Hi, we have an order coming from an integrator who is fitting out a robotics lab at a technical college. They want a benchtop training arm: five driven joints plus an air gripper, about 20 arms a year. Students will pick dry round parts, 30 mm across and up to 1 kg, off a small conveyor. With the arm straight, the fingertips should reach at least 580 mm from the shoulder joint. It should swing through at least 270° at the base, every joint should manage 60°/s, and it should put a part back within 0.5 mm. Keep it under 20 kg so that two people can lift it onto a bench easily.

The benches already have four M6 threads on a 154 mm square. The control box exists too. It runs 48 V motors, 520 W in all, and has 24 V, including a line that stays live after a stop. Its leads end in two 19-pole M23 plugs, and air comes at 6 bar in 5 mm tube. The college owns other tools with the ISO 9409-1-25-4-M4 flange, so ours must take them. The benches are crowded, so no searching for a home position at switch-on. After a stop, or if the air fails, the arm mustn't sag or drop the part, and one person must be able to free a trapped hand. Their technician should be able to replace a failed drive part on site.

Aim for €6,000 an arm to build, without the control box, and no more than €5,000 of tooling for the whole job. We're a normal small machine builder: welding, mills, printers, lathes, press brake, paint, with a laser shop, foundries, moulders, extruders, gear cutters and board makers within reach.

# The design

**What the arm has to carry**

1. The worst case is the arm level and straight. A payload centred between the fingers sits 220 + 215 + 202 = 637 mm from the shoulder, so 1 kg alone asks 9.81 × 0.637 = 6.2 N m. With links, motors and gripper I estimate 22 N m at the shoulder, 10 at the elbow and 2.3 at the wrist pitch. These wait for weighed links.
2. Links of 220 and 215 mm, and 216 mm from wrist to fingertips, reach 651 mm.
3. At that reach, 0.5 mm is 2.6 arcminutes at the shoulder. A planetary gearbox with 10 arcminutes of play would let the fingertips wander 1.9 mm. So all five joints use strain wave reducers, which have practically no play. Buying them complete with output bearings also avoids gear tooling.

**Keeping a one-sided arm narrow**

4. The links lie side by side, each carried on its reducer's own bearing. A fork at the elbow would need a second cheek outside the forearm: at 8 mm, plus a 4 mm gap, it adds 12 mm of width and another bearing to align. The wrist folds back, so the tool runs 15 mm from the plane of the waist axis.
5. Motors in line with the joints lose on thickness. At the shoulder, reducer flange, bearings and brake take 44.5 mm. A 48 mm motor behind them makes 92.5 mm. Turret and shoulder cap have 92 mm inside, before any coupling. The forearm would grow from 59 to about 72 mm. So the first four motors sit beside their reducers and drive them by 3 mm pitch belts. The roll motor stays in line, because the wrist has length there.

**Five drives inside 520 W**

6. The motors are 200, 200, 70, 30 and 20 W.

| Axis | Reduction | Needs, N m | Rated, N m | Peak, N m | Speed |
|---|---|---|---|---|---|
| Waist | 150 | acceleration only | 28 | 80 | 90°/s |
| Shoulder | 150 | 22 | 40 | 82 | 60°/s |
| Elbow | 150 | 10 | 18 | 50 | 90°/s |
| Pitch | 100 | 2.3 | 5 | 11 | 120°/s |
| Roll | 50 | small, if the part is gripped centrally | 1.5 | 3.3 | 180°/s |

7. The shoulder motor turns at 10 rpm × 150 = 1,500 rpm. Its rating, 200 W at 0.54 N m, corresponds to about 3,500 rpm.
8. Only the waist has a hollow reducer, for the harness. Its seals take 0.4 of the 0.81 N m at its input. The same unit at the shoulder would leave 28 N m against 22, which is too close. Shoulder, elbow and pitch carry their cables outside, in conduit loops.
9. Sixteen M3 screws hold the turret disc by friction: 16 × 2,200 N × 0.12 × 0.031 m = 131 N m, against the 80 N m peak.

**Stopping without sagging, and letting a hand out**

10. Shoulder and elbow have spring-applied 0.6 N m brakes on the reducer's input, after the belt: 0.6 × 100 = 60 N m at the joint, with the belt on or off. The pitch brake is on its motor's back and holds 0.06 × 100 = 6 N m.
11. Three hold-to-run buttons on the pedestal each lift one brake from the live 24 V line, with the drives dead.
12. The gripper valve's spring position shuts the jaws, and a check valve holds the air. Each finger has a 120° vee with rubber pads and takes 26 to 34 mm. With 50 N a jaw, the four flanks press with 115 N together. At a friction of 0.5, dry work slips at 58 N.
13. Multi-turn absolute encoders remove homing. Each joint has a 4 mm reamed hole in both links. A pin through the pair sets the zero again after a belt or motor change.
14. Steel pins, or a dog at the elbow, meet urethane buffers about 3 to 4° past the range on the first four axes.

**Structure and skins at 20 a year**

15. The pedestal is welded from S235: a 10 mm foot, a turned tube with a 4 mm wall and a top plate. A casting would need a pattern, and weight in the base loads no joint. The reducer seat is finished after welding, because welding moves it.
16. The link frames are milled from 6061-T6. They hold the reducer pilots, so the covers carry no drive load.
17. The six main covers are printed in PETG with 3 mm walls, then painted. Six moulds cannot fit into €5,000. Printing also gives deep, one-piece shells, two of them with a belt guard inside.
18. Motor plates are 4 mm laser-cut aluminium. Their slots let the motor move 3 mm in to fit the belt and 1.5 mm out to tension it.
19. The shoulder and elbow input shafts are 42CrMo4, each in two 6800 bearings. A wave washer loads these with 100 N, above the wave generator's 82 N thrust.

**Getting wires and air through**

20. Two 7 mm trunks and a 5 mm air tube rise through the waist in a fixed-to-the-turret guide tube, with 15.4 mm clear in its bushes. The twist of ±150° spreads over 0.43 m of loose cores between two clamps. Small plugs end every trunk, so finished leads pass the tube one plug at a time.
21. The air tubes leave the valve where the upper arm's heel swings past the turret plate at 11 mm. The valve's elbows are 9.5 mm high, which leaves 1.5 mm.

**Making**

- Weld, then machine: pedestal.
- Mill: turret plate and brackets, arm frames, wrist plate and floor, roll motor flange, stops, fingers.
- Turn: disc, ring, guide tube, shoulder cap, bearing housings, shafts, spacers, gripper adapter and plate.
- Board maker: junction board.
- Laser: motor plates, connector plate, bottom cover, cover tab.
- Print: covers, connector box, tube clips, pitch belt guard.
- Buy: reducers, motors, brakes, bearings, belts, valve, gripper, connectors, buffers, pins.

**Assembly and service**

1. Fit the waist drive from below into the finished pedestal, then add disc, ring and brackets.
2. Build the turret plate with its drive on the bench and screw it to the brackets.
3. Add the upper arm, then the forearm with the wrist already on it, then the gripper.
4. With every cover off and the belts tensioned, pass and clamp the leads and pin the zeros.
5. Close the covers from the wrist down, lay the air tubes through the forearm cover and under their clips, and bolt the foot to the bench.

For a new waist belt, the technician takes the arm off the bench and opens the bottom. The trunks are unplugged and unclamped, the air tube is pulled from its inlet, and the belt passes over their ends.

**Check against the brief**

- Payload 1 kg: to be tested. Rated torque is 1.8 times the estimated need or more at shoulder, elbow and pitch, for a part centred between the fingers. A 30 mm steel bar of 1 kg is 180 mm long, so its centre hangs about 70 mm further out. That adds 0.7 N m at each of these joints and leaves 1.67 times or more.
- 30 mm parts: met, 26 to 34 mm.
- Reach 580 mm: met, 651 mm.
- Base swing 270°: met, 300°.
- Speed 60°/s: met; the shoulder is slowest, at 60°/s.
- Return within 0.5 mm: to be tested.
- Under 20 kg: estimated at 17 kg, to be weighed.
- 48 V and 520 W: met, 520 W.
- Bench threads, M23 leads and 5 mm air tube: met, by four 6.6 mm holes on a 154 mm square, two 19-pole M23 sockets and a 5 mm push-in union.
- Tool flange: met, with four M4 threads on a 25 mm circle and a 16 mm recess. The 4 mm locating pin is fixed in the gripper adapter and slides in the flange's hole, so that it comes off with the adapter. Fixed in the flange, it would keep off any tool without a hole for it.
- No homing: met, by an absolute encoder on each motor.
- No sag or dropped part: missed at the pitch if its belt breaks. Brake torque exceeds the estimated load at all three lifting joints, at the pitch only with its belt whole; to be tested, with the air's holding time.
- Freeing a hand alone: missed as drawn, then to be tested. The link must be supported while its button is pressed, which takes two hands. Each button must move onto the link it frees, at the cost of more cores in the trunks. Its place under the free hand has to be worked out, and the room for its cores: the arm trunks already fill 7.3 of their 7.5 mm. The jaws have no release button and stay shut. Their closing tube needs a 3/2 hand valve that vents it; the part then drops. The valve's mount has to be worked out, within reach of the free hand and clear of the moving links. The waist has no button, and its seals alone resist a push with 0.4 × 100 = 40 N m, or 200 N at 0.2 m from the axis. A way to ease that has to be found.
- Drive parts replaced on site: to be tested on the first arm. The shoulder and elbow brakes sit between pressed-on bearings, so each must be supplied as a spare made up with its shaft and bearings.
- €6,000 an arm and €5,000 of tooling: not costed; both need priced lists, of parts and of tooling, before release. Printed covers, laser-cut plates and bought reducers serve both.

Weak spots that stay open:

- Oily parts slip at 23 N, so they are limited to 0.5 kg. The order names dry parts; the buyer must be asked whether oily ones will come.
- Waist and roll have no brake, and roll has no hard stop. Turned too far, it winds up the gripper's air tubes: their slack must be worked out, or a stop added.
- The controller must keep the tool off the pedestal and bench. Whether the existing box can do so is still to be asked.

The elbow reducer's case turns 1 mm clear of the arm's boss and the stop block's foot.

**A falling wrist, and changes still to draw**

The pitch brake does not hold if its belt breaks, and the wrist then falls with its part. It must move to the reducer's input shaft, where it still holds 0.06 × 100 = 6 N m; its room there has to be worked out. Between the reducer and the roll motor lie 24 mm, and pulley and brake take 13 + 14 = 27 mm.

The model that follows has none of this yet. The pitch brake, the buttons, the jaws' valve, the waist's drag and the priced lists hold up its release.

design.py (build123d, millimetres) builds the pieces and their assembly, and ends with product, the parts list, where each made piece names the folder of its shop programs. Its other words: bodies: what moves as one, the first standing still; joins: how the copies of a body hold; joints: a tree, each at 0 in the pose drawn; stops: copies that meet at the end of a range; couples: gears, screws, belts and cables; cables: drawn only; order: each copy with the way it comes from, and how far; show: about six seconds of the product at work; stands: false if it is held, hung or bolted down; mounted: what a wall, door or bench holds; yearly: how many are made in a year; spec: the ratings, loads, sizes and flows of such a product; drives: what moves each axis; tools: tool points with their payload; tolerances: datums, sizes and fits that matter, by piece. Part 1 of 5:

FILE: design.py
"""Benchtop training arm: five servo axes with strain wave gears, and an air gripper."""

import math
from collections import namedtuple
from functools import cache

from build123d import *


# ---------------------------------------------------------------- Axes and pose
SHOULDER_AT = (2, 10, 267)
UPPER_ARM_L, FOREARM_L = 220, 215
TOOL_Z = 13  # the tool axis, measured across the arm
ARM_ANGLE, FOREARM_ANGLE, WRIST_ANGLE = 105, 0, 15  # each link from level
WAIST_RANGE, ROLL_RANGE = (-150, 150), (-180, 180)
ARM_RANGE = (0, 130)  # from level: 90 forward to 40 back from upright
BEND_RANGE = (-130, 5)  # the forearm from straight; the wrist would meet the heel at -136.5
PITCH_RANGE = (-10, 190)  # 100 each way from straight

# A link's frame lies on its joint, with X along the link and Z across the arm. The tool's Z runs out along the tool.
FOOT_SCREW_L, FOOT_T = 16, 10
ORIGIN = Location()
GROUND = Pos(0, 0, FOOT_SCREW_L - FOOT_T)  # the top of the bench, which the foot screws enter
FLIP = Rot(180, 0, 0)
TURRET = GROUND * Pos(SHOULDER_AT) * Location(Plane.YZ)
UPPER = TURRET * Rot(0, 0, ARM_ANGLE)
ELBOW = UPPER * Pos(UPPER_ARM_L, 0, 0)
FORE = ELBOW * Rot(0, 0, FOREARM_ANGLE - ARM_ANGLE)
WRIST = FORE * Pos(FOREARM_L, 0, 0) * Rot(0, 0, WRIST_ANGLE - FOREARM_ANGLE)
TOOL = WRIST * Pos(0, 0, TOOL_Z) * Rot(90, 0, 0)


def polar(r, angle, centre=(0, 0)):
    return (centre[0] + r * math.cos(math.radians(angle)), centre[1] + r * math.sin(math.radians(angle)))


def swung(point, angle):
    return polar(point[1], angle + 90, polar(point[0], angle))


def bolt_circle(d, count, first=0, centre=(0, 0)):
    return [polar(d / 2, first + 360 * k / count, centre) for k in range(count)]


def grid(xs, ys, centre=(0, 0)):
    return [(centre[0] + x, centre[1] + y) for x in xs for y in ys]


def on_top(points, z):
    """Places on a face that looks along +Z."""
    return [Pos(x, y, z) for x, y in points]


def under(points, z):
    """Places on a face that looks along -Z."""
    return [Pos(x, y, z) * FLIP for x, y in points]


def side(x, y, z, angle):
    """A place on an edge that looks outward at that angle."""
    return Pos(x, y, z) * Rot(0, 0, angle) * Rot(0, 90, 0)


def sunk(places, depth):
    return [place * Pos(0, 0, -depth) for place in places]


# ---------------------------------------------------------------- Standards
PITCH = {2.5: 0.45, 3: 0.5, 4: 0.7, 5: 0.8, 6: 1.0}
CLEAR = {2.5: 2.9, 3: 3.4, 4: 4.5, 5: 5.5, 6: 6.6}
COUNTERBORE = {2.5: 5, 3: 6, 4: 7.5, 5: 9, 6: 11}
HEAD_ROOM = 0.5  # a counterbore is so much deeper than its head
CAP_HEAD = {2.5: (4.5, 2), 3: (5.5, 2.5), 4: (7, 3), 5: (8.5, 4), 6: (10, 5)}  # ISO 4762: across, key
BUTTON_HEAD = {3: (5.7, 1.65, 2), 4: (7.6, 2.2, 2.5), 6: (10.5, 3.3, 4)}  # ISO 7380: across, high, key
RUN_OUT = 3  # pitches of drilled hole under a blind thread
DRILL_POINT, REAM_STOCK = 140, 0.2
LEAD_IN, EDGE_BREAK = 0.5, 0.25
FIT = 0.03  # comes off each pilot that enters an H7 bore
SLIP, TIGHT = 0.02, 0.01  # off a shaft that takes a pulley, and on a journal that is pressed into its bearing
PRESS = 0.02  # off a hole in aluminium that holds an m6 dowel
RUN = 0.3  # between the moving and the fixed part of a bought unit
MILL_R = 5.5  # inside corners, for a 10 mm cutter
FLAT = 0.5  # depth of a shaft's flat
WALL, RIM, INSET = 3, 2, 2.3  # a cover's wall, its rim round the frame, and the frame's edge from the outside
RIM_THREAD = 7

# ---------------------------------------------------------------- Bought units: the sizes and mounting of their class
Bolts = namedtuple("Bolts", "circle count m first")
Gear = namedtuple("Gear", "flange_d flange_t body_d body_l spigot_d spigot_l boss_d boss_l cup_d input_d case output")
WAIST_GEAR = Gear(90, 23, 0, 0, 0, 0, 70, 21.5, 50, 30, Bolts(84, 12, 3, 15), Bolts(62, 16, 3, 11.25))  # size 20, hollow shaft; its output screws, at 2.2 kN each, hold 130 N m
SHOULDER_GEAR = Gear(93, 10, 72, 25, 56, 3, 45, 3, 48, 8, Bolts(82, 6, 5, 30), Bolts(32, 8, 6, 22.5))  # size 20
ELBOW_GEAR = Gear(79, 8, 63, 26, 48, 2, 38, 3, 41, 8, Bolts(71, 12, 4, 0), Bolts(27, 6, 5, 0))  # size 17, tapped flange
PITCH_GEAR = Gear(41, 10, 39, 18, 0, 0, 28, 5, 29, 6, Bolts(46, 4, 4, 45), Bolts(20, 6, 4, 0))  # size 11, square flange
ROLL_GEAR = Gear(31, 20, 29, 3, 26, 1.5, 14, 1, 20, 4, Bolts(35, 4, 3, 45), Bolts(0, 1, 4, 0))  # size 8, square, with a shaft
WAIST_BORE = 21
ROLL_SHAFT_D, ROLL_SHAFT_L = 9, 21

Motor = namedtuple("Motor", "d length pilot_d shaft_d bolts square socket")  # socket: its angle round the case
WAIST_MOTOR = Motor(60, 48, 25, 8, Bolts(42, 4, 4, 45), False, 30)
SHOULDER_MOTOR = Motor(60, 48, 25, 8, Bolts(42, 4, 4, 45), False, 0)
ELBOW_MOTOR = Motor(50, 28, 16, 6, Bolts(32, 4, 3, 45), False, -30)
PITCH_MOTOR = Motor(40, 44, 30, 6, Bolts(46, 4, 4, 45), True, -90)
ROLL_MOTOR = Motor(26, 45, 12, 4, Bolts(19, 3, 2.5, 90), False, 180)
MOTOR_PILOT_L, MOTOR_THREAD, SOCKET = 2, 7, (7, 14, 9)

Drive = namedtuple("Drive", "motor_teeth gear_teeth belt_teeth")  # HTD 3M, 9 wide
WAIST_BELT, SHOULDER_BELT, ELBOW_BELT, PITCH_BELT = Drive(30, 45, 71), Drive(20, 30, 144), Drive(20, 30, 106), Drive(20, 20, 64)
BELT_PITCH, BELT_W, BELT_T, PITCH_LINE, TOOTH_R = 3, 9, 1.2, 0.38, 0.95
PULLEY_W, PULLEY_FLANGE, PULLEY_RIM, PULLEY_GAP = 13, 1.5, 2, 1.5
SET_SCREW_L = 4  # it ends below the roots of the teeth

Brake = namedtuple("Brake", "d coil_d flange length bolts hub_d disc_d bore")
ARM_BRAKE, PITCH_BRAKE = Brake(54, 40, 3, 12, Bolts(47, 3, 3, 60), 18, 34, 12), Brake(36, 25, 3, 14, Bolts(30.5, 3, 2.5, 60), 10, 20, 6)
BRAKE_LEAD_Z, BRAKE_OUTLET, BRAKE_THREAD, BRAKE_RECESS = 7, 2, 6, 1.5  # the lead leaves along X; the recess is in the back of the pitch motor
Bearing = namedtuple("Bearing", "bore outside width inner_ring outer_ring")
INPUT_BEARING, TOOL_BEARING = Bearing(10, 19, 5, 12.9, 13.4), Bearing(20, 32, 7, 23.8, 24.4)  # 6800 and 6804, sealed
LIP_D, END_PLAY, COLLAR_D = 14.5, 0.2, ARM_BRAKE.bore
WAVE_D, WAVE_BORE, WAVE_T, WAVES, WAVE_FREE, WAVE_ROOM = 18.7, 14.7, 0.5, 3, 3, 1.6  # 100 N in its room; a wave generator thrusts with 82 N at most
END_WASHER, END_SCREW_L, END_THREAD, END_GAP = (12, 4.3, 1), 10, 10, 0.5  # the shaft ends short of the hub, so that the washer clamps the hub
WAVE_HUB_L, ROLL_HUB_L, ROLL_SET_SCREW_Z, ROLL_SET_SCREW_L = 12, 15, 10.2, 3
SEAL_D, SEAL_W = 17, 3  # rotary shaft seal 10 x 17 x 3
O_RING, O_RING_DEEP, O_RING_WIDE = 1.5, 1.15, 2.2
BUFFER_D, SMALL_BUFFER_D, BUFFER_CORE_D, BUFFER_H, BUFFER_STUD, BUFFER_THREAD = 16, 12, 8, 8, 8, 10
STOP_PIN_D, STOP_PIN_L, STOP_PIN_OUT, STOP_PIN_GAP = 8, 20, 10, 1
OVERRUN, ELBOW_OVERRUN = 4, 3  # degrees from the end of a range to its buffer
Fitting = namedtuple("Fitting", "thread thread_l across d length seat bore")
LARGE_FITTING, SMALL_FITTING = Fitting(20, 9, 24, 24, 22, 12.5, 10.4), Fitting(16, 9, 20, 19, 18, 9.5, 8)
FITTING_PITCH, CONDUIT_STOP, LOCKNUT_T, NUT_COLLAR_D = 1.5, 6, 5, 32
SOCKET_CLAMP_D, SOCKET_CLAMP_L = 18, 22
# A terminal block has an incoming and an outgoing bank of small plugs, each 11 across its corners, so that a finished lead passes the guide tube or a gland's hole
TERMINAL_PLUGS = {"Turret": 8, "Forearm": 6, "Wrist": 4, "Pedestal": 8, "Heel": 5}
PLUG, PLUG_PITCH, HEADER_H = (6.6, 8.6), 7, 7
TERMINAL_H, TERMINAL_BASE, BANK_W, BANK_Y, PLUG_DEEP, TERMINAL_SCREW_HOLES = 16, 3, 9, 8, 5, grid([-10, 10], [0])
TRUNK_D, ARM_TRUNK_D, WRIST_TRUNK_D, LEAD_D = 7, 7.5, 6, 2.5
Clamp = namedtuple("Clamp", "cable count out")  # a P-clip: its cables, and from its screw to its eye
WAIST_CLAMP, TRUNK_CLAMP, WRIST_CLAMP, LEAD_CLAMP = Clamp(TRUNK_D, 2, 10), Clamp(ARM_TRUNK_D, 1, 9.5), Clamp(WRIST_TRUNK_D, 1, 9), Clamp(LEAD_D, 1, 8)
CLAMP_W, CLAMP_BAND, CLAMP_SLIT, CLAMP_SQUEEZE = 10, 1.2, 0.1, 0.5  # closed, the eye is so much smaller than its cables
CLAMP_TAB = 2 * CLAMP_BAND + CLAMP_SLIT
BUTTON_THREAD, BUTTON_PITCH, BUTTON_ACROSS, BUTTON_FACE, BUTTON_FLANGE, BUTTON_L = 12, 1, 14, 8, 2, 16
GUARD_R, GUARD_WALL = (18, 15), 2  # a wall that fences a belt off from leads and tubes
GROMMET_WALL, BUSH_WALL, BUSH_L = 1.5, 0.8, 6
AIR_D, ELBOW_FITTING_D, ELBOW_FITTING_H, ELBOW_FITTING_L = 5, 8.5, 5.5, 13
VALVE_ELBOW_D, VALVE_ELBOW_TOP = 7, 9.5  # the valve's elbows are of the low, barbed kind, as the heel swings over them
AIR_BORE, BARB_D, BARB_L, BARB_BORE = 3, 3.6, 6, 2.2  # for 5 x 3 polyurethane tube
PORT_THREAD, CHECK_VALVE_D, CHECK_VALVE_L, SILENCER_D, SILENCER_L = 4, 8, 18, 6, 8


def bolts(pattern, centre=(0, 0)):
    return bolt_circle(pattern.circle, pattern.count, pattern.first, centre)


def pulley_r(teeth):
    return teeth * BELT_PITCH / (2 * math.pi) - PITCH_LINE


def centres(drive):
    """The distance between the pulleys of a stock belt."""
    free = BELT_PITCH * (drive.belt_teeth - (drive.motor_teeth + drive.gear_teeth) / 2) / 4
    return round(free + math.sqrt(free**2 - (pulley_r(drive.gear_teeth) - pulley_r(drive.motor_teeth)) ** 2 / 2), 1)


def pin_touch(r, buffer_d):
    """The angle between a stop pin and a buffer on the same circle, when they touch."""
    return 2 * math.degrees(math.asin((STOP_PIN_D + buffer_d) / (4 * r)))


def buffer_angles(travel, angle, touch, overrun=OVERRUN):
    """Where the two buffers stand, so that a pin or dog meets them just past each end of its travel."""
    return [round(angle + travel[0] - overrun - touch), round(angle + travel[1] + overrun + touch)]


def gear_depth(gear):
    """From the flange's seat to the output face."""
    return gear.body_l + gear.boss_l


# Motor plates stand on spacers; their slots set the belt's tension
MOTOR_PLATE_T, SLOT_SLACK, SLOT_TAUT, PLATE_R = 4, 3, 1.5, 5  # a plate slides in until the belt passes the pulley's rim, and out to tension it
SPACER_D, LONG_SPACER, WRIST_SPACER, SHORT_SPACER = 10, 40, 25, 16
STANDOFF_ACROSS, STANDOFF_STUD, STANDOFF_THREAD = 8, 8, 10  # the waist's plate hangs on standoffs, which stay in the top plate
PULLEY_Z = MOTOR_PLATE_T + PULLEY_GAP  # above the motor's face
WAIST_POSTS = grid([-4], [-40, 40]) + grid([24], [-48, 48])  # from the motor, X toward the reducer
SHOULDER_POSTS = grid([26, 50], [-28, 28])
ELBOW_POSTS = grid([-16, 16], [-33.5, 33.5])
PITCH_POSTS = grid([-11, 11], [-28, 28])
WAIST_PLATE = [(-32, 18), (-11, 47), (32, 57)]  # half of each outline
SHOULDER_PLATE = [(-24, 19), (14, 34), (58, 34)]
ELBOW_PLATE = [(-24, 39), (24, 39)]
PITCH_PLATE = [(-22, 26), (-17, 33.5), (22, 33.5)]
TRUNK_CLAMP_HOLE = (0, ELBOW_POSTS[1][1])  # in the elbow's plate

# Shoulder and elbow have the same input stage: seal, bearing, brake, a second bearing in a cup, and the pulley outside. Both inner rings are pressed against the shaft's collar;
# both outer rings slide, and a wave washer under the cup's lip takes up the play. Heights count from the brake's seat
CUP_SEAT, CUP_FLANGE, CUP_ROOF = -3, 1, ARM_BRAKE.length + 0.5
INPUT_BEARING_Z = (-INPUT_BEARING.width - 1, CUP_ROOF)
CUP_LIP, CUP_TOP, INPUT_PULLEY = INPUT_BEARING_Z[1] + INPUT_BEARING.width + WAVE_ROOM, 20.5, 21.5
CUP_D, CUP_BORE, CUP_SEAT_D = 61, ARM_BRAKE.d, INPUT_BEARING.outside  # one bore centres the cup on its spigot, and the brake in the cup
CUP_BOLTS, CUP_EAR_W, CUP_KEY_HOLE, CUP_LEAD_D = Bolts(ELBOW_GEAR.case.circle, 3, 4, 30), 12, 6, 8
CUP_LEAD = side(CUP_D / 2, 0, BRAKE_LEAD_Z, 0)

# ---------------------------------------------------------------- Pedestal
FOOT_W, FOOT_CORNER, FOOT_SCREW_PITCH = 200, 29, 154
FOOT_CHAMFER = 0.5  # round both faces
FOOT_HOLES = grid([-FOOT_SCREW_PITCH / 2, FOOT_SCREW_PITCH / 2], [-FOOT_SCREW_PITCH / 2, FOOT_SCREW_PITCH / 2])
FOOT_DOWELS, FOOT_DOWEL_DEEP = [(88, -56), (-88, 56)], 6  # 6 H7 from below, for dowels in the bench
BOTTOM_D, BOTTOM_T, BOTTOM_RECESS_D, BOTTOM_RECESS, BOTTOM_BOLTS = 193, 1.5, 194, 3.5, Bolts(185, 4, 3, 45)
BOTTOM_THREAD = FOOT_T - BOTTOM_RECESS - 1.5 * PITCH[BOTTOM_BOLTS.m]  # tapped after welding, in holes that end under the pedestal's flare
PEDESTAL_D, PEDESTAL_H, PEDESTAL_EDGE_R = 180, 125, 5
FLARE_D, FLARE_R, FLARE_LAND = 194, 6.5, 0.5
PEDESTAL_BORE, FOOT_SPIGOT_D, FOOT_SPIGOT_L, WELD_GAP = 172, 176, 5, 0.4
TUBE_TOP, DECK_UNDER, WAIST_SEAT, DECK_HOLE = 115, 113, 117, 76
BOX_W, BOX_H, BOX_Z, BOX_OUT, BOX_R = 80, 54, 45, 130, 4
BOX_SCREWS = grid([-21, 21], [0])  # X runs down the box
BOX_SOCKETS, SOCKET_THREAD, SOCKET_PITCH, AIR_THREAD, AIR_PITCH = grid([-10], [-24, 24]), 20, 1.5, 12, 1
BOX_INLET = (5, 0)  # off the line of the sockets, so that a socket wrench passes round each hexagon
SOCKET_ACROSS, SOCKET_SHELL_D, SOCKET_MOUTH, SOCKET_OUT = 25, 23, 19, 18  # M23 round connectors
CABLE_HOLE_D, WALL_GROMMET_L = 18, 6
BOX = GROUND * side(BOX_OUT, 0, BOX_Z, 0)
BUTTON_ANGLE, BUTTON_Z = 50, (35, 57, 79)  # they release the brakes of shoulder, elbow and pitch, counted upward
BUTTONS = [side(*polar(PEDESTAL_D / 2, BUTTON_ANGLE), z, BUTTON_ANGLE) for z in BUTTON_Z]
PEDESTAL_TERMINAL = Pos(66, 0, DECK_UNDER) * Rot(0, 0, -90) * FLIP  # the waist's trunks unplug here, so that its belt comes off
PEDESTAL_POST, PEDESTAL_CLAMP_ANGLE = (34, -50), 30
STOP_R, WAIST_PIN_ANGLE = 58, 90
WAIST_BUFFERS = [polar(STOP_R, a) for a in buffer_angles(WAIST_RANGE, WAIST_PIN_ANGLE, pin_touch(STOP_R, BUFFER_D))]
WAIST_PIN = polar(STOP_R, WAIST_PIN_ANGLE)
WAIST_POST_HOLES = [(x - centres(WAIST_BELT), y) for x, y in WAIST_POSTS]
WAIST_IN = GROUND * Pos(0, 0, WAIST_SEAT) * FLIP  # a reducer's frame: on its seat, Z toward the input
WAIST_PULLEY = WAIST_SEAT - DECK_UNDER + LONG_SPACER - PULLEY_GAP - PULLEY_W  # from the reducer's seat
WAIST_DRIVE = GROUND * Pos(-centres(WAIST_BELT), 0, DECK_UNDER - LONG_SPACER - MOTOR_PLATE_T)  # a motor's frame: on its face, Z along the shaft

# ---------------------------------------------------------------- Turret
RING_D, RING_BORE, RING_Z = 178, 172, (128, 159)
RING_SCREWS = [side(*polar(RING_D / 2, a), 155, a) for a in range(0, 360, 90)]
DISC_D, DISC_TOP, DISC_T = RING_BORE - 0.1, 160, 10
DISC_HUB_D, DISC_UNDER = 132, PEDESTAL_H + STOP_PIN_GAP + STOP_PIN_OUT
DISC_SEAT = WAIST_SEAT + gear_depth(WAIST_GEAR)
GUIDE_D, GUIDE_SEAT_D, GUIDE_BORE, GUIDE_Z = 20, 20.1, 17, (70, 150)
HEAD_R, TAIL_R, TURRET_REAR, TURRET_FOOT = 50, 40, -67, DISC_TOP - SHOULDER_AT[2]
TURRET_SIDE, TURRET_BACK, TURRET_EDGE_R, THROAT_R = -66, 14, 3, 3
TURRET_SEAT, TAIL_FLOOR = -1, 8
TAIL_L = centres(SHOULDER_BELT)
TAIL_ANGLE = math.degrees(math.asin((HEAD_R - TAIL_R) / TAIL_L))  # which lays the tail's lower edge level
TAIL = Rot(0, 0, TAIL_ANGLE) * Pos(-TAIL_L, 0, 0)
MOTOR_WELL_R, TAIL_NECK_W, TAIL_BAY, TAIL_BAY_X = 32.5, 46, (72, 74), 92
WAIST_X, CABLE_WAY, CABLE_WAY_FLOOR = -SHOULDER_AT[1], (24, 44), 9
CAP_D, CAP_H, CAP_EDGE_R = 82, 30, 2
CAP_BORE, CAP_SPIGOT_D, CAP_SPIGOT_L, CAP_BOLTS = 64, 67, 2.5, Bolts(75, 3, 3, 0)
TURRET_FITTING = (-9, -74)
TURRET_RIM_Z = (TURRET_SEAT + TURRET_BACK) / 2
TURRET_RIM = [side(TURRET_REAR, -88, TURRET_RIM_Z, 180), side(HEAD_R, -80, TURRET_RIM_Z, 0), side(HEAD_R, -35, TURRET_RIM_Z, 0), side(-140, -HEAD_R, TURRET_RIM_Z, -90)]
TAB_AT, TAB_W, TAB_T, TAB_OUT, TAB_UP, TAB_BEND_R = (-73, 2), 12, 1.5, 14, 16, 1.5
TAB_HEEL = SHOULDER_AT[0] + TURRET_SIDE + WALL - TAB_AT[0]  # from its screw to the inside of the cover
BRACKET_X, BRACKET_W, BRACKET_L, BRACKET_H, BRACKET_FOOT, BRACKET_POST = (-36, 32), 14, 52, 52, 15, 17
BRACKET_FOOT_HOLES, BRACKET_POST_HOLES, BRACKET_THREAD = (29, 45), (25, 43), 12
BRACKETS = [TURRET * Pos(x, TURRET_FOOT, TURRET_SEAT) * Rot(0, 90, 0) for x in BRACKET_X]
BRACKET_DISC_HOLES = [(SHOULDER_AT[0] + TURRET_SEAT - a, SHOULDER_AT[1] + x) for x in BRACKET_X for a in BRACKET_FOOT_HOLES]
BRACKET_PLATE_HOLES = grid(BRACKET_X, BRACKET_POST_HOLES, (0, TURRET_FOOT))
DOWEL_D, DOWEL_L, DOWEL_DEEP, DOWEL_X = 6, 16, 10, -58
DOWEL_IN_PLATE = side(DOWEL_X, TURRET_FOOT, TURRET_RIM_Z, -90)
DOWEL_IN_DISC = (SHOULDER_AT[0] + TURRET_RIM_Z, SHOULDER_AT[1] + DOWEL_X)
VALVE_AT, VALVE, VALVE_SCREWS, VALVE_PORTS, VALVE_BORE = (-50, -78), (10, 54, 19), (-22, 10), (-14, -3), 2.5  # A and B lie in its gasket face
VALVE_INLET, VALVE_EXHAUSTS = -6, (-15, 3)  # P, EA and EB are M5 ports in its top
BOARD, BOARD_T, BOARD_AT, BOARD_SPACER = (64, 42), 1.6, (TAIL_BAY_X, 14), 5
BOARD_R, BOARD_HOLE_D, BOARD_HOLES = 2, 3.2, grid([-28, 28], [-17, 17])
BOARD_PLUGS = {"trunk": (-4, 17), "valve": (18, -17), "brake": (7, -17)}
TURRET_TERMINAL = TAIL * Pos(TAIL_BAY_X, -22, TAIL_FLOOR) * FLIP
TAIL_CLIP = TAIL * Pos(50, -12, TURRET_BACK) * Rot(0, 0, -90)  # it holds the air tubes outside the sweep of the heel
CLAMP_POST, CLAMP_ANGLE = (-33, -46), 20  # its clamp takes the twist of the waist off the plugs
TRUNK_POST, TRUNK_CLAMP_ANGLE = (-20, -54), 9  # and this one the pull of the shoulder
TURRET_GUARD_R, TURRET_GUARD_EDGE = 41, -48  # the belt's wall in the cover, which passes outside the cap's screws

# ---------------------------------------------------------------- Shoulder drive
SHOULDER_IN = TURRET * Pos(0, 0, TURRET_SEAT) * FLIP
SHOULDER_DRIVE = TURRET * TAIL * Pos(0, 0, TURRET_SEAT - LONG_SPACER) * FLIP
SHOULDER_PULLEY = LONG_SPACER + PULLEY_Z  # this and the next two lines count from the reducer's seat
SHOULDER_BRAKE, SHOULDER_CUP_ANGLE = SHOULDER_PULLEY - INPUT_PULLEY, 210  # the brake's lead looks toward the board
HOUSING_D, HOUSING_FLANGE = 92, SHOULDER_BRAKE + CUP_SEAT
SHOULDER_PIN_ANGLE = 160
SHOULDER_PIN = polar(STOP_R, SHOULDER_PIN_ANGLE)
SHOULDER_BUFFERS = [polar(STOP_R, a) for a in buffer_angles(ARM_RANGE, SHOULDER_PIN_ANGLE, pin_touch(STOP_R, BUFFER_D))]
PILOT_DEEP = 2  # of each output face in its link

# ---------------------------------------------------------------- Upper arm
ARM_MID, ARM_HALF, ARM_WIDE_HALF, ARM_HEEL, ARM_HEAD = 11, 47, 49.5, -52, 214
ARM_FACE, ARM_BACK, ARM_WIDE_BACK, ARM_STEP, ARM_EDGE_R = 25, 68, 80, (76, 90), 4
ARM_FLOOR, ARM_HUB, ARM_RIB_TOP, ARM_RIB, ARM_CROSS_RIB, ARM_RIB_ENDS = 33, 37, 53, 7, (34, 42), (191, 200)
ARM_THICK_RIB = ARM_RIB + ARM_WIDE_HALF - ARM_HALF
ELBOW_AT, ELBOW_BOSS_R, ELBOW_HOLE_D = (UPPER_ARM_L, 0), 22, 10
ARM_FITTINGS = [(93, -3), (173, -3)]
EARTH_STUD, LUG_T = (52, 20), 0.8
HEEL_TERMINAL = Pos(-42, ARM_MID, ARM_HUB)  # the leads of the shoulder's and the elbow's conduits meet here
RIB_CLAMP_HOLES = grid([sum(ARM_CROSS_RIB) / 2], [-12, 26])
BLOCK_SCREWS = grid([-20, 20], [19.5, 37])  # from the elbow
ARM_RIM_Z, COVER_GAP = 44, 0.3
CLIP_X, CLIP_W, CLIP_TAIL, CLIP_WALL, CLIP_ARCH, CLIP_TUBES = 183, 14, 4, 2, 5.6, (8, 13.5)
HEAD_COVER_RIM = [side(x, ARM_MID - ARM_HALF, ARM_RIM_Z, -90) for x in (110, 165)] + [side(100, ARM_MID + ARM_HALF, ARM_RIM_Z, 90)]
HEAD_COVER_NOSE = [side(*polar(ARM_HALF, a, (ARM_HEAD, ARM_MID)), (ARM_FACE + ARM_FLOOR) / 2, a) for a in (-12, 12)]
ARM_CLIP = side(CLIP_X, ARM_MID + ARM_HALF, ARM_RIM_Z, 90)
HEEL_CLIP = side(0, ARM_MID + ARM_WIDE_HALF, ARM_RIM_Z + 1, 90)  # it keeps the air tubes out of the gap at the shoulder
HEEL_COVER_RIM = [side(x, ARM_MID - ARM_WIDE_HALF, ARM_RIM_Z + 1, -90) for x in (-40, 60)] + [side(-40, ARM_MID + ARM_WIDE_HALF, ARM_RIM_Z + 1, 90)]

# ---------------------------------------------------------------- Forearm
FORE_R, FORE_FACE, FORE_BACK, FORE_EDGE_R = 43, 72, 131, 5
FORE_TOP, FORE_FLOOR, FORE_WELL, FORE_WELL_R, FORE_BAY, FORE_BAY_W = 92, 81, 77, 28, (48, 176), 57
FORE_HORN, FORE_CUP_SEAT, WRIST_RECESS_R, WRIST_RECESS = 16, FORE_TOP + CUP_SEAT, 37, 81
WRIST_AT = (FOREARM_L, 0)
FORE_FITTING, FORE_TOP_FITTING = (75, -1), side(168, FORE_R, 109, 90)
FORE_RIM = [side(x, FORE_R, 84, 90) for x in (60, 150)] + [side(x, -FORE_R, 84, -90) for x in (9, 185)]
FORE_TUBE_X, FORE_TUBE_Z, TUBE_HOLE_D = (44, 196), (117, 122.5), 6
FORE_TERMINAL = Pos(163, 0, FORE_FLOOR) * Rot(0, 0, 90)
LEAD_CLAMP_AT, FORE_POST = (70, -34), (208, -20)
PROP_D, PROP_X, PROP_GAP = 8, 141, 0.5  # a post in the cover, which keeps it off the pulleys when it is pushed
FORE_GUARD_EDGE = 114  # of the belt's wall in the cover

# ---------------------------------------------------------------- Elbow drive
ELBOW_IN = FORE * Pos(0, 0, FORE_FACE)
ELBOW_FACE = FORE_FACE - gear_depth(ELBOW_GEAR)
ELBOW_SEAT = FORE_FACE + ELBOW_GEAR.flange_t
ELBOW_MOTOR_AT = (centres(ELBOW_BELT), 0)
ELBOW_DRIVE = FORE * Pos(*ELBOW_MOTOR_AT, FORE_TOP + SHORT_SPACER) * Rot(0, 0, 180)
ELBOW_POST_HOLES = [(ELBOW_MOTOR_AT[0] - x, y) for x, y in ELBOW_POSTS]
ELBOW_PULLEY = FORE_TOP + INPUT_PULLEY
ELBOW_O_RING, POST_THREAD, DEEP_THREAD = 53, 9, 12  # the ring has a groove of its own, outside the reducer's pilot
DOG_W, DOG_BORE, DOG_FOOT, DOG_L, DOG_LUG, ELBOW_BUFFER_R = 7.6, 4.3, 6, 18, 10.8, 38.5  # the foot and its two screws pass over the buffers, and the lug meets them
DOG_R, DOG_ARC, DOG_ANGLE = ELBOW_GEAR.case.circle / 2, 180 / ELBOW_GEAR.case.count, 195  # it spans two threads of the reducer's flange
DOG_HOLES = [polar(DOG_R, a, (-DOG_R, 0)) for a in (-DOG_ARC, DOG_ARC)]
ELBOW_CASE_HOLES = [polar(DOG_R, a) for a in (0, 60, 90, 120, 240, 300, 330)]  # the threads that the dog and the cup leave
ELBOW_BUFFER_ANGLES = buffer_angles(BEND_RANGE, DOG_ANGLE, math.degrees(math.asin((DOG_LUG + SMALL_BUFFER_D) / (2 * ELBOW_BUFFER_R))), ELBOW_OVERRUN)
BLOCK_BUFFER, RIB_BUFFER = polar(ELBOW_BUFFER_R, ELBOW_BUFFER_ANGLES[0]), polar(ELBOW_BUFFER_R, ELBOW_BUFFER_ANGLES[1], ELBOW_AT)
BUFFER_PAD_R, GEAR_ROOM, BLOCK_INNER_R = 5.3, ELBOW_GEAR.body_d / 2 + 1, ELBOW_BOSS_R + 0.5
BLOCK_START, BLOCK_REAR, BLOCK_FOOT_TOP, BLOCK_THREAD = 28, 44, ELBOW_FACE + PILOT_DEEP, 10
BLOCK_END, BLOCK_END_R, BLOCK_END_OUT = 135, 48.5, 8

# ---------------------------------------------------------------- Wrist
WRIST_HALF, WRIST_BOTTOM, WRIST_CROWN, LOBE_AT, LOBE_R = 44, -54, 64, (-23, 39), 38
WRIST_SIDE, WRIST_BACK, WRIST_EDGE_R, LOBE_BLEND = -32, 70, 2, 4
WRIST_SEAT, FLOOR_T, FLOOR_REBATE, FLOOR_SCREW_X = 60, 10, 2, (-28, 0, 28)
FLOOR_HALF, FLOOR_MID = WRIST_HALF - WALL - COVER_GAP, WRIST_BOTTOM + FLOOR_T / 2
FLOOR_SCREWS = grid(FLOOR_SCREW_X, [FLOOR_MID])
WRIST_PLATE_RIM = [side(-WRIST_HALF, -21, 65, 180), side(WRIST_HALF, 40, 65, 0)]
WRIST_FLOOR_RIM = [side(-WRIST_HALF, FLOOR_MID, z, 180) for z in (-21, 54)] + [side(WRIST_HALF, FLOOR_MID, 0, 0)]
WRIST_FITTING = side(WRIST_HALF, 28, 31, 0)
WRIST_TERMINAL = Pos(-38, 34, WRIST_SEAT) * Rot(0, 0, 90) * FLIP
IN_TOOL = TOOL.inverse() * WRIST
FLOOR_CLAMP = side(-19, WRIST_BOTTOM + FLOOR_T, -22, 90) * Rot(0, 0, 120)
HOOD_X, HOOD_Y, HOOD_TOP, HOOD_SCREWS = (-14, 21, 33), (-23, 41), 33, grid([28], [-4, 26])  # the guard of the pitch belt: its lip, wall and foot

# ---------------------------------------------------------------- Wrist drives
PITCH_IN = WRIST * Pos(0, 0, WRIST_SEAT) * FLIP
PITCH_FACE = WRIST_SEAT + gear_depth(PITCH_GEAR)
PITCH_DRIVE = WRIST * Pos(0, centres(PITCH_BELT), WRIST_SEAT - WRIST_SPACER - MOTOR_PLATE_T) * Rot(0, 0, -90)
PITCH_POST_HOLES = [(y, centres(PITCH_BELT) - x) for x, y in PITCH_POSTS]
PITCH_PULLEY = WRIST_SPACER - PULLEY_GAP - PULLEY_W  # from the reducer's seat
PITCH_BRAKE_SEAT = Pos(0, 0, BRAKE_RECESS - PITCH_MOTOR.length) * FLIP  # on the back of the motor
PITCH_BRAKE_AT = PITCH_BRAKE_SEAT * Rot(0, 0, 60)  # its lead looks toward the terminal block
PITCH_STOP_R, PITCH_PIN_ANGLE = 30, 90
PITCH_PIN = polar(PITCH_STOP_R, PITCH_PIN_ANGLE)
PITCH_BUFFERS = [polar(PITCH_STOP_R, a, WRIST_AT) for a in buffer_angles(PITCH_RANGE, PITCH_PIN_ANGLE, pin_touch(PITCH_STOP_R, SMALL_BUFFER_D))]
ROLL_SEAT, ROLL_BOSS_W, ROLL_THREAD, HUB_SCREW_Z = 31, 37, 9, 38.5  # along the tool
FLOOR_Z = (-WRIST_BOTTOM - FLOOR_T, -WRIST_BOTTOM)
FLOOR_Y = (WRIST_SIDE + WALL + COVER_GAP - TOOL_Z, WRIST_SEAT + FLOOR_REBATE - TOOL_Z)
TOOL_SEAT_D = TOOL_BEARING.outside - 2 * TIGHT
KEY_HOLE, KEY_HOLE_D = side(0, ROLL_BOSS_W / 2, HUB_SCREW_Z, 90), 5  # for the set screw of the tool shaft
ROLL_IN = TOOL * Pos(0, 0, ROLL_SEAT) * FLIP
ROLL_FLANGE_T, ROLL_FLANGE_WEB, SQUARE_R = 7, 2.5, 3
ROLL_FLANGE_FLOOR = ROLL_FLANGE_T - ROLL_GEAR.spigot_l - END_PLAY
ROLL_DRIVE = ROLL_IN * Pos(0, 0, ROLL_GEAR.flange_t + ROLL_FLANGE_T) * FLIP

# ---------------------------------------------------------------- Tool
HUB_TOP = ROLL_SEAT + gear_depth(ROLL_GEAR)
HUB_BORE_END, END_SCREW_SEAT = HUB_TOP + ROLL_SHAFT_L + 2, 68
TOOL_COLLAR_D, TOOL_COLLAR, TOOL_NECK_D, TOOL_NECK = 22, (54.5, 66), 14, 75
FLANGE_D, FLANGE_FACE, FLANGE_RECESS_D, FLANGE_RECESS, FLANGE_PIN_D, FLANGE_BOLTS = 31.5, 81, 16, 3.5, 4, Bolts(25, 4, 4, 45)  # ISO 9409-1-25-4-M4
FLANGE_PIN, FLANGE_PIN_L = (FLANGE_BOLTS.circle / 2, 0), 10  # the pin stays in the adapter, so that the flange is free for other tools
HUB_FLAT, HUB_FLAT_END = 1.5, 42.5  # the flat in which the set screw stands
HUB_SET_SCREW = side(0, TOOL_BEARING.bore / 2 - HUB_FLAT, HUB_SCREW_Z, 90)
ADAPTER_D, ADAPTER_END, ADAPTER_EDGE_R = 44, 98, 1.5
ADAPTER_BORE, ADAPTER_FLOOR, GRIPPER_TOP, GRIPPER_PLAY = 41, 88, 98.5, 0.1
GRIPPER_BOLTS, GRIPPER_THREAD, GRIPPER_RECESS_D, GRIPPER_RECESS = Bolts(32, 2, 5, 0), 10, 21, 3  # the end face of a 20 bore gripper
GRIPPER_SCREW_SEAT, GRIPPER_NOTCH_W, GRIPPER_PLATE_THREAD = 94.5, 9.5, 8  # the heads lie in notches of the gripper plate
ADAPTER_SCREWS = [side(*polar(ADAPTER_D / 2, a), (ADAPTER_FLOOR + ADAPTER_END) / 2, a) for a in (-45, 105)]  # not opposite, so that the gripper goes on one way only
GRIPPER, GRIPPER_R, GRIPPER_END, GRIPPER_PORTS, SENSOR_SLOT = (42, 27.6), 3.5, 151, (110, 133), (4, 3, 6)
GRIPPER_SIDE_HOLES, GRIPPER_SIDE_HOLE_D = [side(x, -GRIPPER[1] / 2, 138, -90) for x in (-15, 15)], 4.3
RAIL, RAIL_END, JAW_X, JAW_STROKE = (50, 16), 160.5, 17, 5
JAW, JAW_END, JAW_FOOT, JAW_HOLES, JAW_M = (8, 10), 183, (13, 10, 3), (169, 178), 4
FINGER_W, FINGER_T, FINGER_Z, FINGER_TIP_W, FINGER_TAPER, FINGER_GROOVE = 21, 10, (163, 216), 18, 28, 5
FINGER_L = FINGER_Z[1] - FINGER_Z[0]
LEAD_DEEP, LEAD_ANGLE = 3, 30  # the bevel inside each fingertip, which goes on over the pads' ends
VEE_ANGLE, VEE_DEEP = 120, 5.5  # along each finger; with a pad on each flank they take round work from 26 to 34 across
VEE_SLOPE, VEE_HALF = 90 - VEE_ANGLE / 2, VEE_DEEP * math.tan(math.radians(VEE_ANGLE / 2))
PAD, PAD_X, PAD_OUT, PAD_BEVEL = (22, 8, 1.5), 36.5, 6.5, 1  # PAD_OUT runs up the flank
FINGER_HOLES = grid([z - FINGER_Z[0] for z in JAW_HOLES], [0])
JAWS = [TOOL, TOOL * Rot(0, 0, 180)]
FINGERS = [jaw * Pos(JAW_X + JAW[0] / 2 - FINGER_GROOVE, 0, FINGER_Z[0]) * Rot(0, -90, 0) * FLIP for jaw in JAWS]

# ---------------------------------------------------------------- Zeros
# Each joint has a reamed hole in both of its links, and the two line up in the pose as drawn. A 4 h6 pin is pushed through them, with the covers off,
# and the encoder's count is stored: at the build, and after a belt, a pulley or a motor has been changed.
ZERO_D, ZERO_DEEP = 4, 10
WAIST_ZERO, SHOULDER_ZERO, ELBOW_ZERO, PITCH_ZERO = polar(76, 75), (-73, 5), (40, -33), (192, 34)  # in the disc, the upper arm, the forearm and the forearm
ROLL_ZEROS = [side(across / 2, 0, HUB_SCREW_Z, 0) for across in (ROLL_BOSS_W, TOOL_BEARING.bore)]  # in the wrist's floor and in the tool shaft


# ================================================================ Features
def rod(d, z0, z1, at=((0, 0),), mode=Mode.ADD):
    with Locations(*on_top(at, min(z0, z1))):
        Cylinder(d / 2, abs(z1 - z0), align=(Align.CENTER, Align.CENTER, Align.MIN), mode=mode)


def bore(d, z0, z1, at=((0, 0),)):
    rod(d, z0, z1, at, Mode.SUBTRACT)


def slab(sketch, z0, z1, mode=Mode.ADD):
    extrude(Pos(0, 0, z0) * sketch, z1 - z0, dir=(0, 0, 1), mode=mode)


def pocket(sketch, z0, z1):
    slab(sketch, z0, z1, Mode.SUBTRACT)


def holes(places, d, depth):
    with Locations(*places):
        Cylinder(d / 2, depth, align=(Align.CENTER, Align.CENTER, Align.MAX), mode=Mode.SUBTRACT)


def wall_holes(places, d, depth):
    """Holes that start clear of a curved face."""
    holes(sunk(places, -2), d, depth + 2)


def point_length(d):
    return d / 2 / math.tan(math.radians(DRILL_POINT / 2))


def blind_holes(places, d, depth):
    holes(places, d, depth)
    with Locations(*sunk(places, depth)):
        Cone(0, d / 2, point_length(d), align=(Align.CENTER, Align.CENTER, Align.MAX), mode=Mode.SUBTRACT)


def tap_drill(m, pitch=None):
    return round(m - (pitch or PITCH[m]), 2)


def blind_threads(places, m, depth):
    holes(places, m, depth)
    blind_holes(places, tap_drill(m), depth + RUN_OUT * PITCH[m])


def counterbores(places, m, through):
    holes(places, COUNTERBORE[m], m + HEAD_ROOM)
    holes(places, CLEAR[m], through)


def lead_ins(places, d, size=LEAD_IN):
    with Locations(*places):
        Cone(d / 2, d / 2 + size, size, align=(Align.CENTER, Align.CENTER, Align.MAX), mode=Mode.SUBTRACT)


def seats(places, d, depth):
    holes(places, d, depth)
    lead_ins(places, d)


def half_section(profile):
    """Corners are (diameter, z), with a chamfer (+) or a radius (-) as a third size."""
    with BuildSketch(Plane.XZ) as section:
        Polygon(*[(d / 2, z) for d, z, *_ in profile], align=None)
        for d, z, size in (corner for corner in profile if len(corner) == 3):
            corner = section.vertices().sort_by_distance((d / 2, z, 0))[0]
            chamfer(corner, size) if size > 0 else fillet(corner, -size)
    return section.sketch


def turned(profile):
    revolve(half_section(profile), Axis.Z)


def rim_edges(part, z):
    return part.edges().filter_by_position(Axis.Z, z - 0.01, z + 0.01)


def inside_corners(sketch):
    """The sharp corners of a sketch that a cutter running round it cannot reach."""
    face, found = sketch.face(), []
    for vertex in face.vertices():
        point = Vector(vertex)
        ways = [e % 0 if (e @ 0 - point).length < 1e-4 else -(e % 1) for e in face.edges() if min((e @ t - point).length for t in (0, 1)) < 1e-4]
        if len(ways) == 2 and (between := ways[0] + ways[1]).length > 0.25 and not face.is_inside(point + between.normalized() * 0.05):
            found.append(vertex)
    return found


def strip(x0, x1, y0, y1, radius=0.0, mode=Mode.ADD):
    with Locations(((x0 + x1) / 2, (y0 + y1) / 2)):
        RectangleRounded(x1 - x0, y1 - y0, radius, mode=mode) if radius else Rectangle(x1 - x0, y1 - y0, mode=mode)


def disc(r, at=(0, 0), mode=Mode.ADD):
    with Locations(at):
        Circle(r, mode=mode)


def rounded_box(w, h, radius):
    with BuildSketch() as s:
        RectangleRounded(w, h, radius)
    return s.sketch


def belt_line(r0, r1, distance):
    """Two circles, at the origin and along -X, with the tangents between them."""
    slant = 90 + math.degrees(math.asin((r0 - r1) / distance))
    far = (-distance, 0)
    with BuildSketch() as s:
        with BuildLine():
            Line(polar(r0, slant), polar(r1, slant, far))
            ThreePointArc(polar(r1, slant, far), polar(r1, 180, far), polar(r1, -slant, far))
            Line(polar(r1, -slant, far), polar(r0, -slant))
            ThreePointArc(polar(r0, -slant), (r0, 0), polar(r0, slant))
        make_face()
    return s.sketch


def hexagon(across):
    with BuildSketch() as s:
        RegularPolygon(across / 2, 6, major_radius=False)
    return s.sketch


def d_shape(d):
    with BuildSketch() as s:
        Circle(d / 2)
        strip(d / 2 - FLAT, d, -d, d, mode=Mode.SUBTRACT)
    return s.sketch


def bevel(x, z, deep, width):
    """A lead-in at the +X end of a face that looks along -Z."""
    run = deep / math.tan(math.radians(LEAD_ANGLE))
    with BuildSketch(Plane.XZ) as s:
        Polygon((x - run, z), (x, z), (x, z + deep), align=None)
    extrude(s.sketch, width / 2, both=True, mode=Mode.SUBTRACT)


def in_plan(place, points):
    return [tuple((place * Pos(x, y)).position)[:2] for x, y in points]


def flat(d, z0, z1, deep=FLAT, angle=0):
    with Locations(Rot(0, 0, angle) * Pos(d / 2 - deep, 0, z0)):
        Box(2 * deep, d, z1 - z0, align=(Align.MIN, Align.CENTER, Align.MIN), mode=Mode.SUBTRACT)


def zero_hole(at, z0, z1):
    """Reamed through; the pin enters at z0."""
    seats((on_top if z0 > z1 else under)([at], z0), ZERO_D, abs(z1 - z0))


CENTRE = [(0, 0)]
TURRET_ZERO, ARM_ZERO, WRIST_ZERO = (in_plan(link.inverse() * other, [at])[0] for link, other, at in ((TURRET, UPPER, SHOULDER_ZERO), (UPPER, FORE, ELBOW_ZERO), (WRIST, FORE, PITCH_ZERO)))


# ================================================================ Pedestal
def foot_outline():
    with BuildSketch() as s:
        Rectangle(FOOT_W, FOOT_W)
        chamfer(s.vertices(), FOOT_CORNER)
        Circle((FOOT_SPIGOT_D + WELD_GAP) / 2, mode=Mode.SUBTRACT)
    return s.sketch


def make_foot():
    with BuildPart() as p:
        slab(foot_outline(), 0, FOOT_T)
        chamfer(p.edges().filter_by(GeomType.LINE).filter_by(Plane.XY), FOOT_CHAMFER)
        lead_ins(on_top(CENTRE, FOOT_T), FOOT_SPIGOT_D + WELD_GAP)
        bore(CLEAR[6], 0, FOOT_T, FOOT_HOLES)
        bore(BOTTOM_RECESS_D, 0, BOTTOM_RECESS)
        bore(tap_drill(BOTTOM_BOLTS.m), BOTTOM_RECESS, FOOT_T, bolts(BOTTOM_BOLTS))
        holes(under(bolts(BOTTOM_BOLTS), BOTTOM_RECESS), BOTTOM_BOLTS.m, BOTTOM_THREAD)
        blind_holes(under(FOOT_DOWELS, 0), DOWEL_D - REAM_STOCK, FOOT_DOWEL_DEEP + 1)
        seats(under(FOOT_DOWELS, 0), DOWEL_D, FOOT_DOWEL_DEEP)
    return p.part


def make_bottom_cover():
    with BuildPart() as p:
        rod(BOTTOM_D, 0, BOTTOM_T)
        bore(CLEAR[BOTTOM_BOLTS.m], 0, BOTTOM_T, bolts(BOTTOM_BOLTS))
    return p.part


TUBE_PROFILE = [(PEDESTAL_BORE, TUBE_TOP, EDGE_BREAK), (PEDESTAL_D, TUBE_TOP, EDGE_BREAK), (PEDESTAL_D, FOOT_T + FLARE_LAND, -FLARE_R), (FLARE_D, FOOT_T + FLARE_LAND, EDGE_BREAK),
                (FLARE_D, FOOT_T), (FOOT_SPIGOT_D, FOOT_T), (FOOT_SPIGOT_D, FOOT_T - FOOT_SPIGOT_L), (PEDESTAL_BORE, FOOT_T - FOOT_SPIGOT_L)]
TUBE_CABLE_HOLES = [side(*polar(PEDESTAL_D / 2, a), BOX_Z - down, a) for down, y in [*BOX_SOCKETS, BOX_INLET] for a in [round(math.degrees(math.asin(2 * y / PEDESTAL_D)))]]
TUBE_BOX_HOLES = [side(PEDESTAL_D / 2, 0, BOX_Z - down, 0) for down, _ in BOX_SCREWS]


def make_pedestal_tube():
    with BuildPart() as p:
        turned(TUBE_PROFILE)
        wall_holes(TUBE_CABLE_HOLES, CABLE_HOLE_D, 8)
        wall_holes(TUBE_BOX_HOLES, 4, 8)
        wall_holes(BUTTONS, BUTTON_THREAD, 8)
    return p.part


DECK_PROFILE = [(DECK_HOLE, PEDESTAL_H), (PEDESTAL_D, PEDESTAL_H, -PEDESTAL_EDGE_R), (PEDESTAL_D, TUBE_TOP), (PEDESTAL_BORE - WELD_GAP, TUBE_TOP), (PEDESTAL_BORE - WELD_GAP, DECK_UNDER, LEAD_IN),
                (WAIST_GEAR.flange_d, DECK_UNDER, LEAD_IN), (WAIST_GEAR.flange_d, WAIST_SEAT), (DECK_HOLE, WAIST_SEAT)]

def make_top_plate():
    with BuildPart() as p:
        turned(DECK_PROFILE)
        bore(WAIST_GEAR.case.m, DECK_UNDER, PEDESTAL_H, bolts(WAIST_GEAR.case))
        bore(4, DECK_UNDER, PEDESTAL_H, WAIST_POST_HOLES + [PEDESTAL_POST])
        bore(3, DECK_UNDER, PEDESTAL_H, in_plan(PEDESTAL_TERMINAL, TERMINAL_SCREW_HOLES))
        bore(5, DECK_UNDER, PEDESTAL_H, WAIST_BUFFERS)
        zero_hole(WAIST_ZERO, PEDESTAL_H, DECK_UNDER)
    return p.part


def make_connector_box():
    reach = BOX_OUT - PEDESTAL_D / 2
    with BuildPart() as p:
        slab(rounded_box(BOX_H, BOX_W, BOX_R), -reach - 12, 0)
        pocket(rounded_box(BOX_H - 2 * WALL, BOX_W - 2 * WALL, 1), -reach - 12, 0)
        rod(10, -reach - 12, 0, BOX_SCREWS)
        bore(CLEAR[4], -reach - 12, 0, BOX_SCREWS)
        with Locations((0, 0, -BOX_OUT)):
            Cylinder(PEDESTAL_D / 2, 2 * BOX_H, rotation=(0, 90, 0), mode=Mode.SUBTRACT)  # saddle on the pedestal
    return p.part


def make_connector_plate():
    with BuildPart() as p:
        slab(rounded_box(BOX_H, BOX_W, BOX_R), 0, MOTOR_PLATE_T)
        bore(SOCKET_THREAD, 0, MOTOR_PLATE_T, BOX_SOCKETS)
        bore(AIR_THREAD, 0, MOTOR_PLATE_T, [BOX_INLET])
        bore(CLEAR[4], 0, MOTOR_PLATE_T, BOX_SCREWS)
    return p.part


# ================================================================ Pieces that the drives share
def plate_outline(half):
    with BuildSketch() as s:
        Polygon(*half, *[(x, -y) for x, y in reversed(half)], align=None)
        fillet(s.vertices(), PLATE_R)
    return s.sketch


def plate_slots(posts):
    with BuildSketch() as s:
        with Locations(*[(x + (SLOT_TAUT - SLOT_SLACK) / 2, y) for x, y in posts]):
            SlotCenterToCenter(SLOT_SLACK + SLOT_TAUT, CLEAR[4])
    return s.sketch


def motor_plate(half, motor, posts, threads=()):
    with BuildPart() as p:
        slab(plate_outline(half), 0, MOTOR_PLATE_T)
        seats(under(CENTRE, 0), motor.pilot_d, MOTOR_PLATE_T)
        bore(CLEAR[motor.bolts.m], 0, MOTOR_PLATE_T, bolts(motor.bolts))
        pocket(plate_slots(posts), 0, MOTOR_PLATE_T)
        if threads:
            bore(4, 0, MOTOR_PLATE_T, threads)
    return p.part


def make_waist_motor_plate():
    return motor_plate(WAIST_PLATE, WAIST_MOTOR, WAIST_POSTS)


def make_shoulder_motor_plate():
    return motor_plate(SHOULDER_PLATE, SHOULDER_MOTOR, SHOULDER_POSTS)


def make_elbow_motor_plate():
    return motor_plate(ELBOW_PLATE, ELBOW_MOTOR, ELBOW_POSTS, [TRUNK_CLAMP_HOLE])


def make_pitch_motor_plate():
    return motor_plate(PITCH_PLATE, PITCH_MOTOR, PITCH_POSTS)


def sleeve_profile(d, length, hole=CLEAR[4]):
    return [(hole, length), (d, length, 0.3), (d, 0, 0.3), (hole, 0)]


def sleeve(d, length, hole=CLEAR[4]):
    with BuildPart() as p:
        turned(sleeve_profile(d, length, hole))
    return p.part


def make_long_spacer():
    return sleeve(SPACER_D, LONG_SPACER)


def make_wrist_spacer():
    return sleeve(SPACER_D, WRIST_SPACER)


def make_short_spacer():
    return sleeve(SPACER_D, SHORT_SPACER)


def shaft_profile(gear, brake):
    """Pulley, journal, collar for the brake, journal for bearing and seal, wave generator; counted from the reducer's seat."""
    tip, hub, pulley = gear.flange_t - WAVE_HUB_L + END_GAP, gear.flange_t, brake + INPUT_PULLEY
    journal, collar, end = INPUT_BEARING.bore + TIGHT, (brake + INPUT_BEARING_Z[0] + INPUT_BEARING.width, brake + CUP_ROOF), pulley + PULLEY_W
    return [(0, end), (gear.input_d - SLIP, end, LEAD_IN), (gear.input_d - SLIP, pulley), (journal, pulley, 0.3), (journal, collar[1]), (COLLAR_D, collar[1]),
            (COLLAR_D, collar[0]), (journal, collar[0]), (journal, hub, 0.3), (gear.input_d, hub), (gear.input_d, tip, LEAD_IN), (0, tip)]


def shaft_flats(profile, *stretches):
    return [(profile[k][0], profile[k + 1][1], profile[k][1]) for k in stretches]


SHOULDER_SHAFT, ELBOW_SHAFT = shaft_profile(SHOULDER_GEAR, SHOULDER_BRAKE), shaft_profile(ELBOW_GEAR, FORE_TOP - FORE_FACE)
SHOULDER_FLATS, ELBOW_FLATS = shaft_flats(SHOULDER_SHAFT, 1, 5, 9), shaft_flats(ELBOW_SHAFT, 1, 5, 9)


def input_shaft(profile, flats):
    with BuildPart() as p:
        turned(profile)
        for d, z0, z1 in flats:
            flat(d, z0, z1)
        blind_threads(under(CENTRE, profile[-1][1]), 4, END_THREAD)
    return p.part


def make_shoulder_shaft():
    return input_shaft(SHOULDER_SHAFT, SHOULDER_FLATS)


def make_elbow_shaft():
    return input_shaft(ELBOW_SHAFT, ELBOW_FLATS)


CUP_OUTSIDE = [(CUP_D, CUP_TOP, LEAD_IN), (CUP_D, CUP_FLANGE), (ELBOW_GEAR.flange_d, CUP_FLANGE), (ELBOW_GEAR.flange_d, CUP_SEAT)]
CUP_INSIDE = [(CUP_BORE, CUP_SEAT, LEAD_IN), (CUP_BORE, CUP_ROOF), (CUP_SEAT_D, CUP_ROOF, 0.3), (CUP_SEAT_D, CUP_LIP), (LIP_D, CUP_LIP), (LIP_D, CUP_TOP)]


def cup_ears():
    """The cup's flange, cut away round the screws of the reducer."""
    with BuildSketch() as s:
        with PolarLocations(0, CUP_BOLTS.count, CUP_BOLTS.first):
            Rectangle(ELBOW_GEAR.flange_d, CUP_EAR_W, align=(Align.MIN, Align.CENTER))
        disc(ELBOW_GEAR.flange_d / 2, mode=Mode.INTERSECT)
        disc(CUP_D / 2 + 0.5)
        fillet(inside_corners(s), MILL_R)
    return s.sketch


def make_bearing_cup():
    with BuildPart() as p:
        turned(CUP_OUTSIDE + CUP_INSIDE)
        with BuildSketch(Plane.XY.offset(CUP_SEAT)):
            Circle(ELBOW_GEAR.flange_d)
            add(cup_ears(), mode=Mode.SUBTRACT)
        extrude(amount=CUP_FLANGE - CUP_SEAT, mode=Mode.SUBTRACT)
        bore(CLEAR[CUP_BOLTS.m], CUP_SEAT, CUP_FLANGE, bolts(CUP_BOLTS))
        bore(CUP_KEY_HOLE, CUP_ROOF, CUP_TOP, bolts(ARM_BRAKE.bolts))  # the brake is screwed down once the cup has centred it
        wall_holes([CUP_LEAD], CUP_LEAD_D, 6)
    return p.part


# ================================================================ Turret
DISC_PROFILE = [(GUIDE_BORE, DISC_TOP, LEAD_IN), (DISC_D, DISC_TOP, LEAD_IN), (DISC_D, DISC_TOP - DISC_T), (DISC_HUB_D, DISC_TOP - DISC_T, -1), (DISC_HUB_D, DISC_UNDER, LEAD_IN),
                (WAIST_GEAR.boss_d, DISC_UNDER, LEAD_IN), (WAIST_GEAR.boss_d, DISC_SEAT), (GUIDE_SEAT_D, DISC_SEAT, LEAD_IN), (GUIDE_SEAT_D, GUIDE_Z[1]), (GUIDE_BORE, GUIDE_Z[1])]
DISC_RIM = sunk(RING_SCREWS, (RING_D - DISC_D) / 2)


def make_turret_disc():
    with BuildPart() as p:
        turned(DISC_PROFILE)
        counterbores(on_top(bolts(WAIST_GEAR.output), DISC_TOP), WAIST_GEAR.output.m, DISC_TOP - DISC_UNDER)
        blind_threads(on_top(BRACKET_DISC_HOLES, DISC_TOP), 6, BRACKET_THREAD)
        bore(3, DISC_UNDER, DISC_TOP, [TAB_AT])
        seats(on_top([DOWEL_IN_DISC], DISC_TOP), DOWEL_D - PRESS, DISC_TOP - DISC_UNDER)
        seats(under([WAIST_PIN], DISC_UNDER), STOP_PIN_D - PRESS, DISC_TOP - DISC_UNDER)
        zero_hole(WAIST_ZERO, DISC_TOP, DISC_TOP - DISC_T)
        blind_threads(DISC_RIM, 3, RIM_THREAD)
    return p.part


RING_PROFILE = [(RING_BORE, RING_Z[1], EDGE_BREAK), (RING_D, RING_Z[1], LEAD_IN), (RING_D, RING_Z[0], LEAD_IN), (RING_BORE, RING_Z[0], LEAD_IN)]


def make_waist_ring():
    with BuildPart() as p:
        turned(RING_PROFILE)
        wall_holes(RING_SCREWS, CLEAR[3], 5)
    return p.part


GUIDE_PROFILE = [(GUIDE_BORE, GUIDE_Z[0], 0.3), (GUIDE_D, GUIDE_Z[0], 0.3), (GUIDE_D, GUIDE_Z[1], 0.3), (GUIDE_BORE, GUIDE_Z[1], 0.3)]


def make_guide_tube():
    with BuildPart() as p:
        turned(GUIDE_PROFILE)
    return p.part


def bracket_outline():
    with BuildSketch() as s:
        strip(0, BRACKET_L, 0, BRACKET_FOOT)
        strip(0, BRACKET_POST, 0, BRACKET_H)
        fillet(inside_corners(s), MILL_R)
    return s.sketch


BRACKET_FOOT_PLACES = [side(x, BRACKET_FOOT, 0, 90) for x in BRACKET_FOOT_HOLES]
BRACKET_POST_PLACES = [side(0, y, 0, 180) for y in BRACKET_POST_HOLES]


def make_turret_bracket():
    with BuildPart() as p:
        slab(bracket_outline(), -BRACKET_W / 2, BRACKET_W / 2)
        holes(BRACKET_FOOT_PLACES, CLEAR[6], BRACKET_FOOT)
        holes(BRACKET_POST_PLACES, 6, BRACKET_POST)
    return p.part
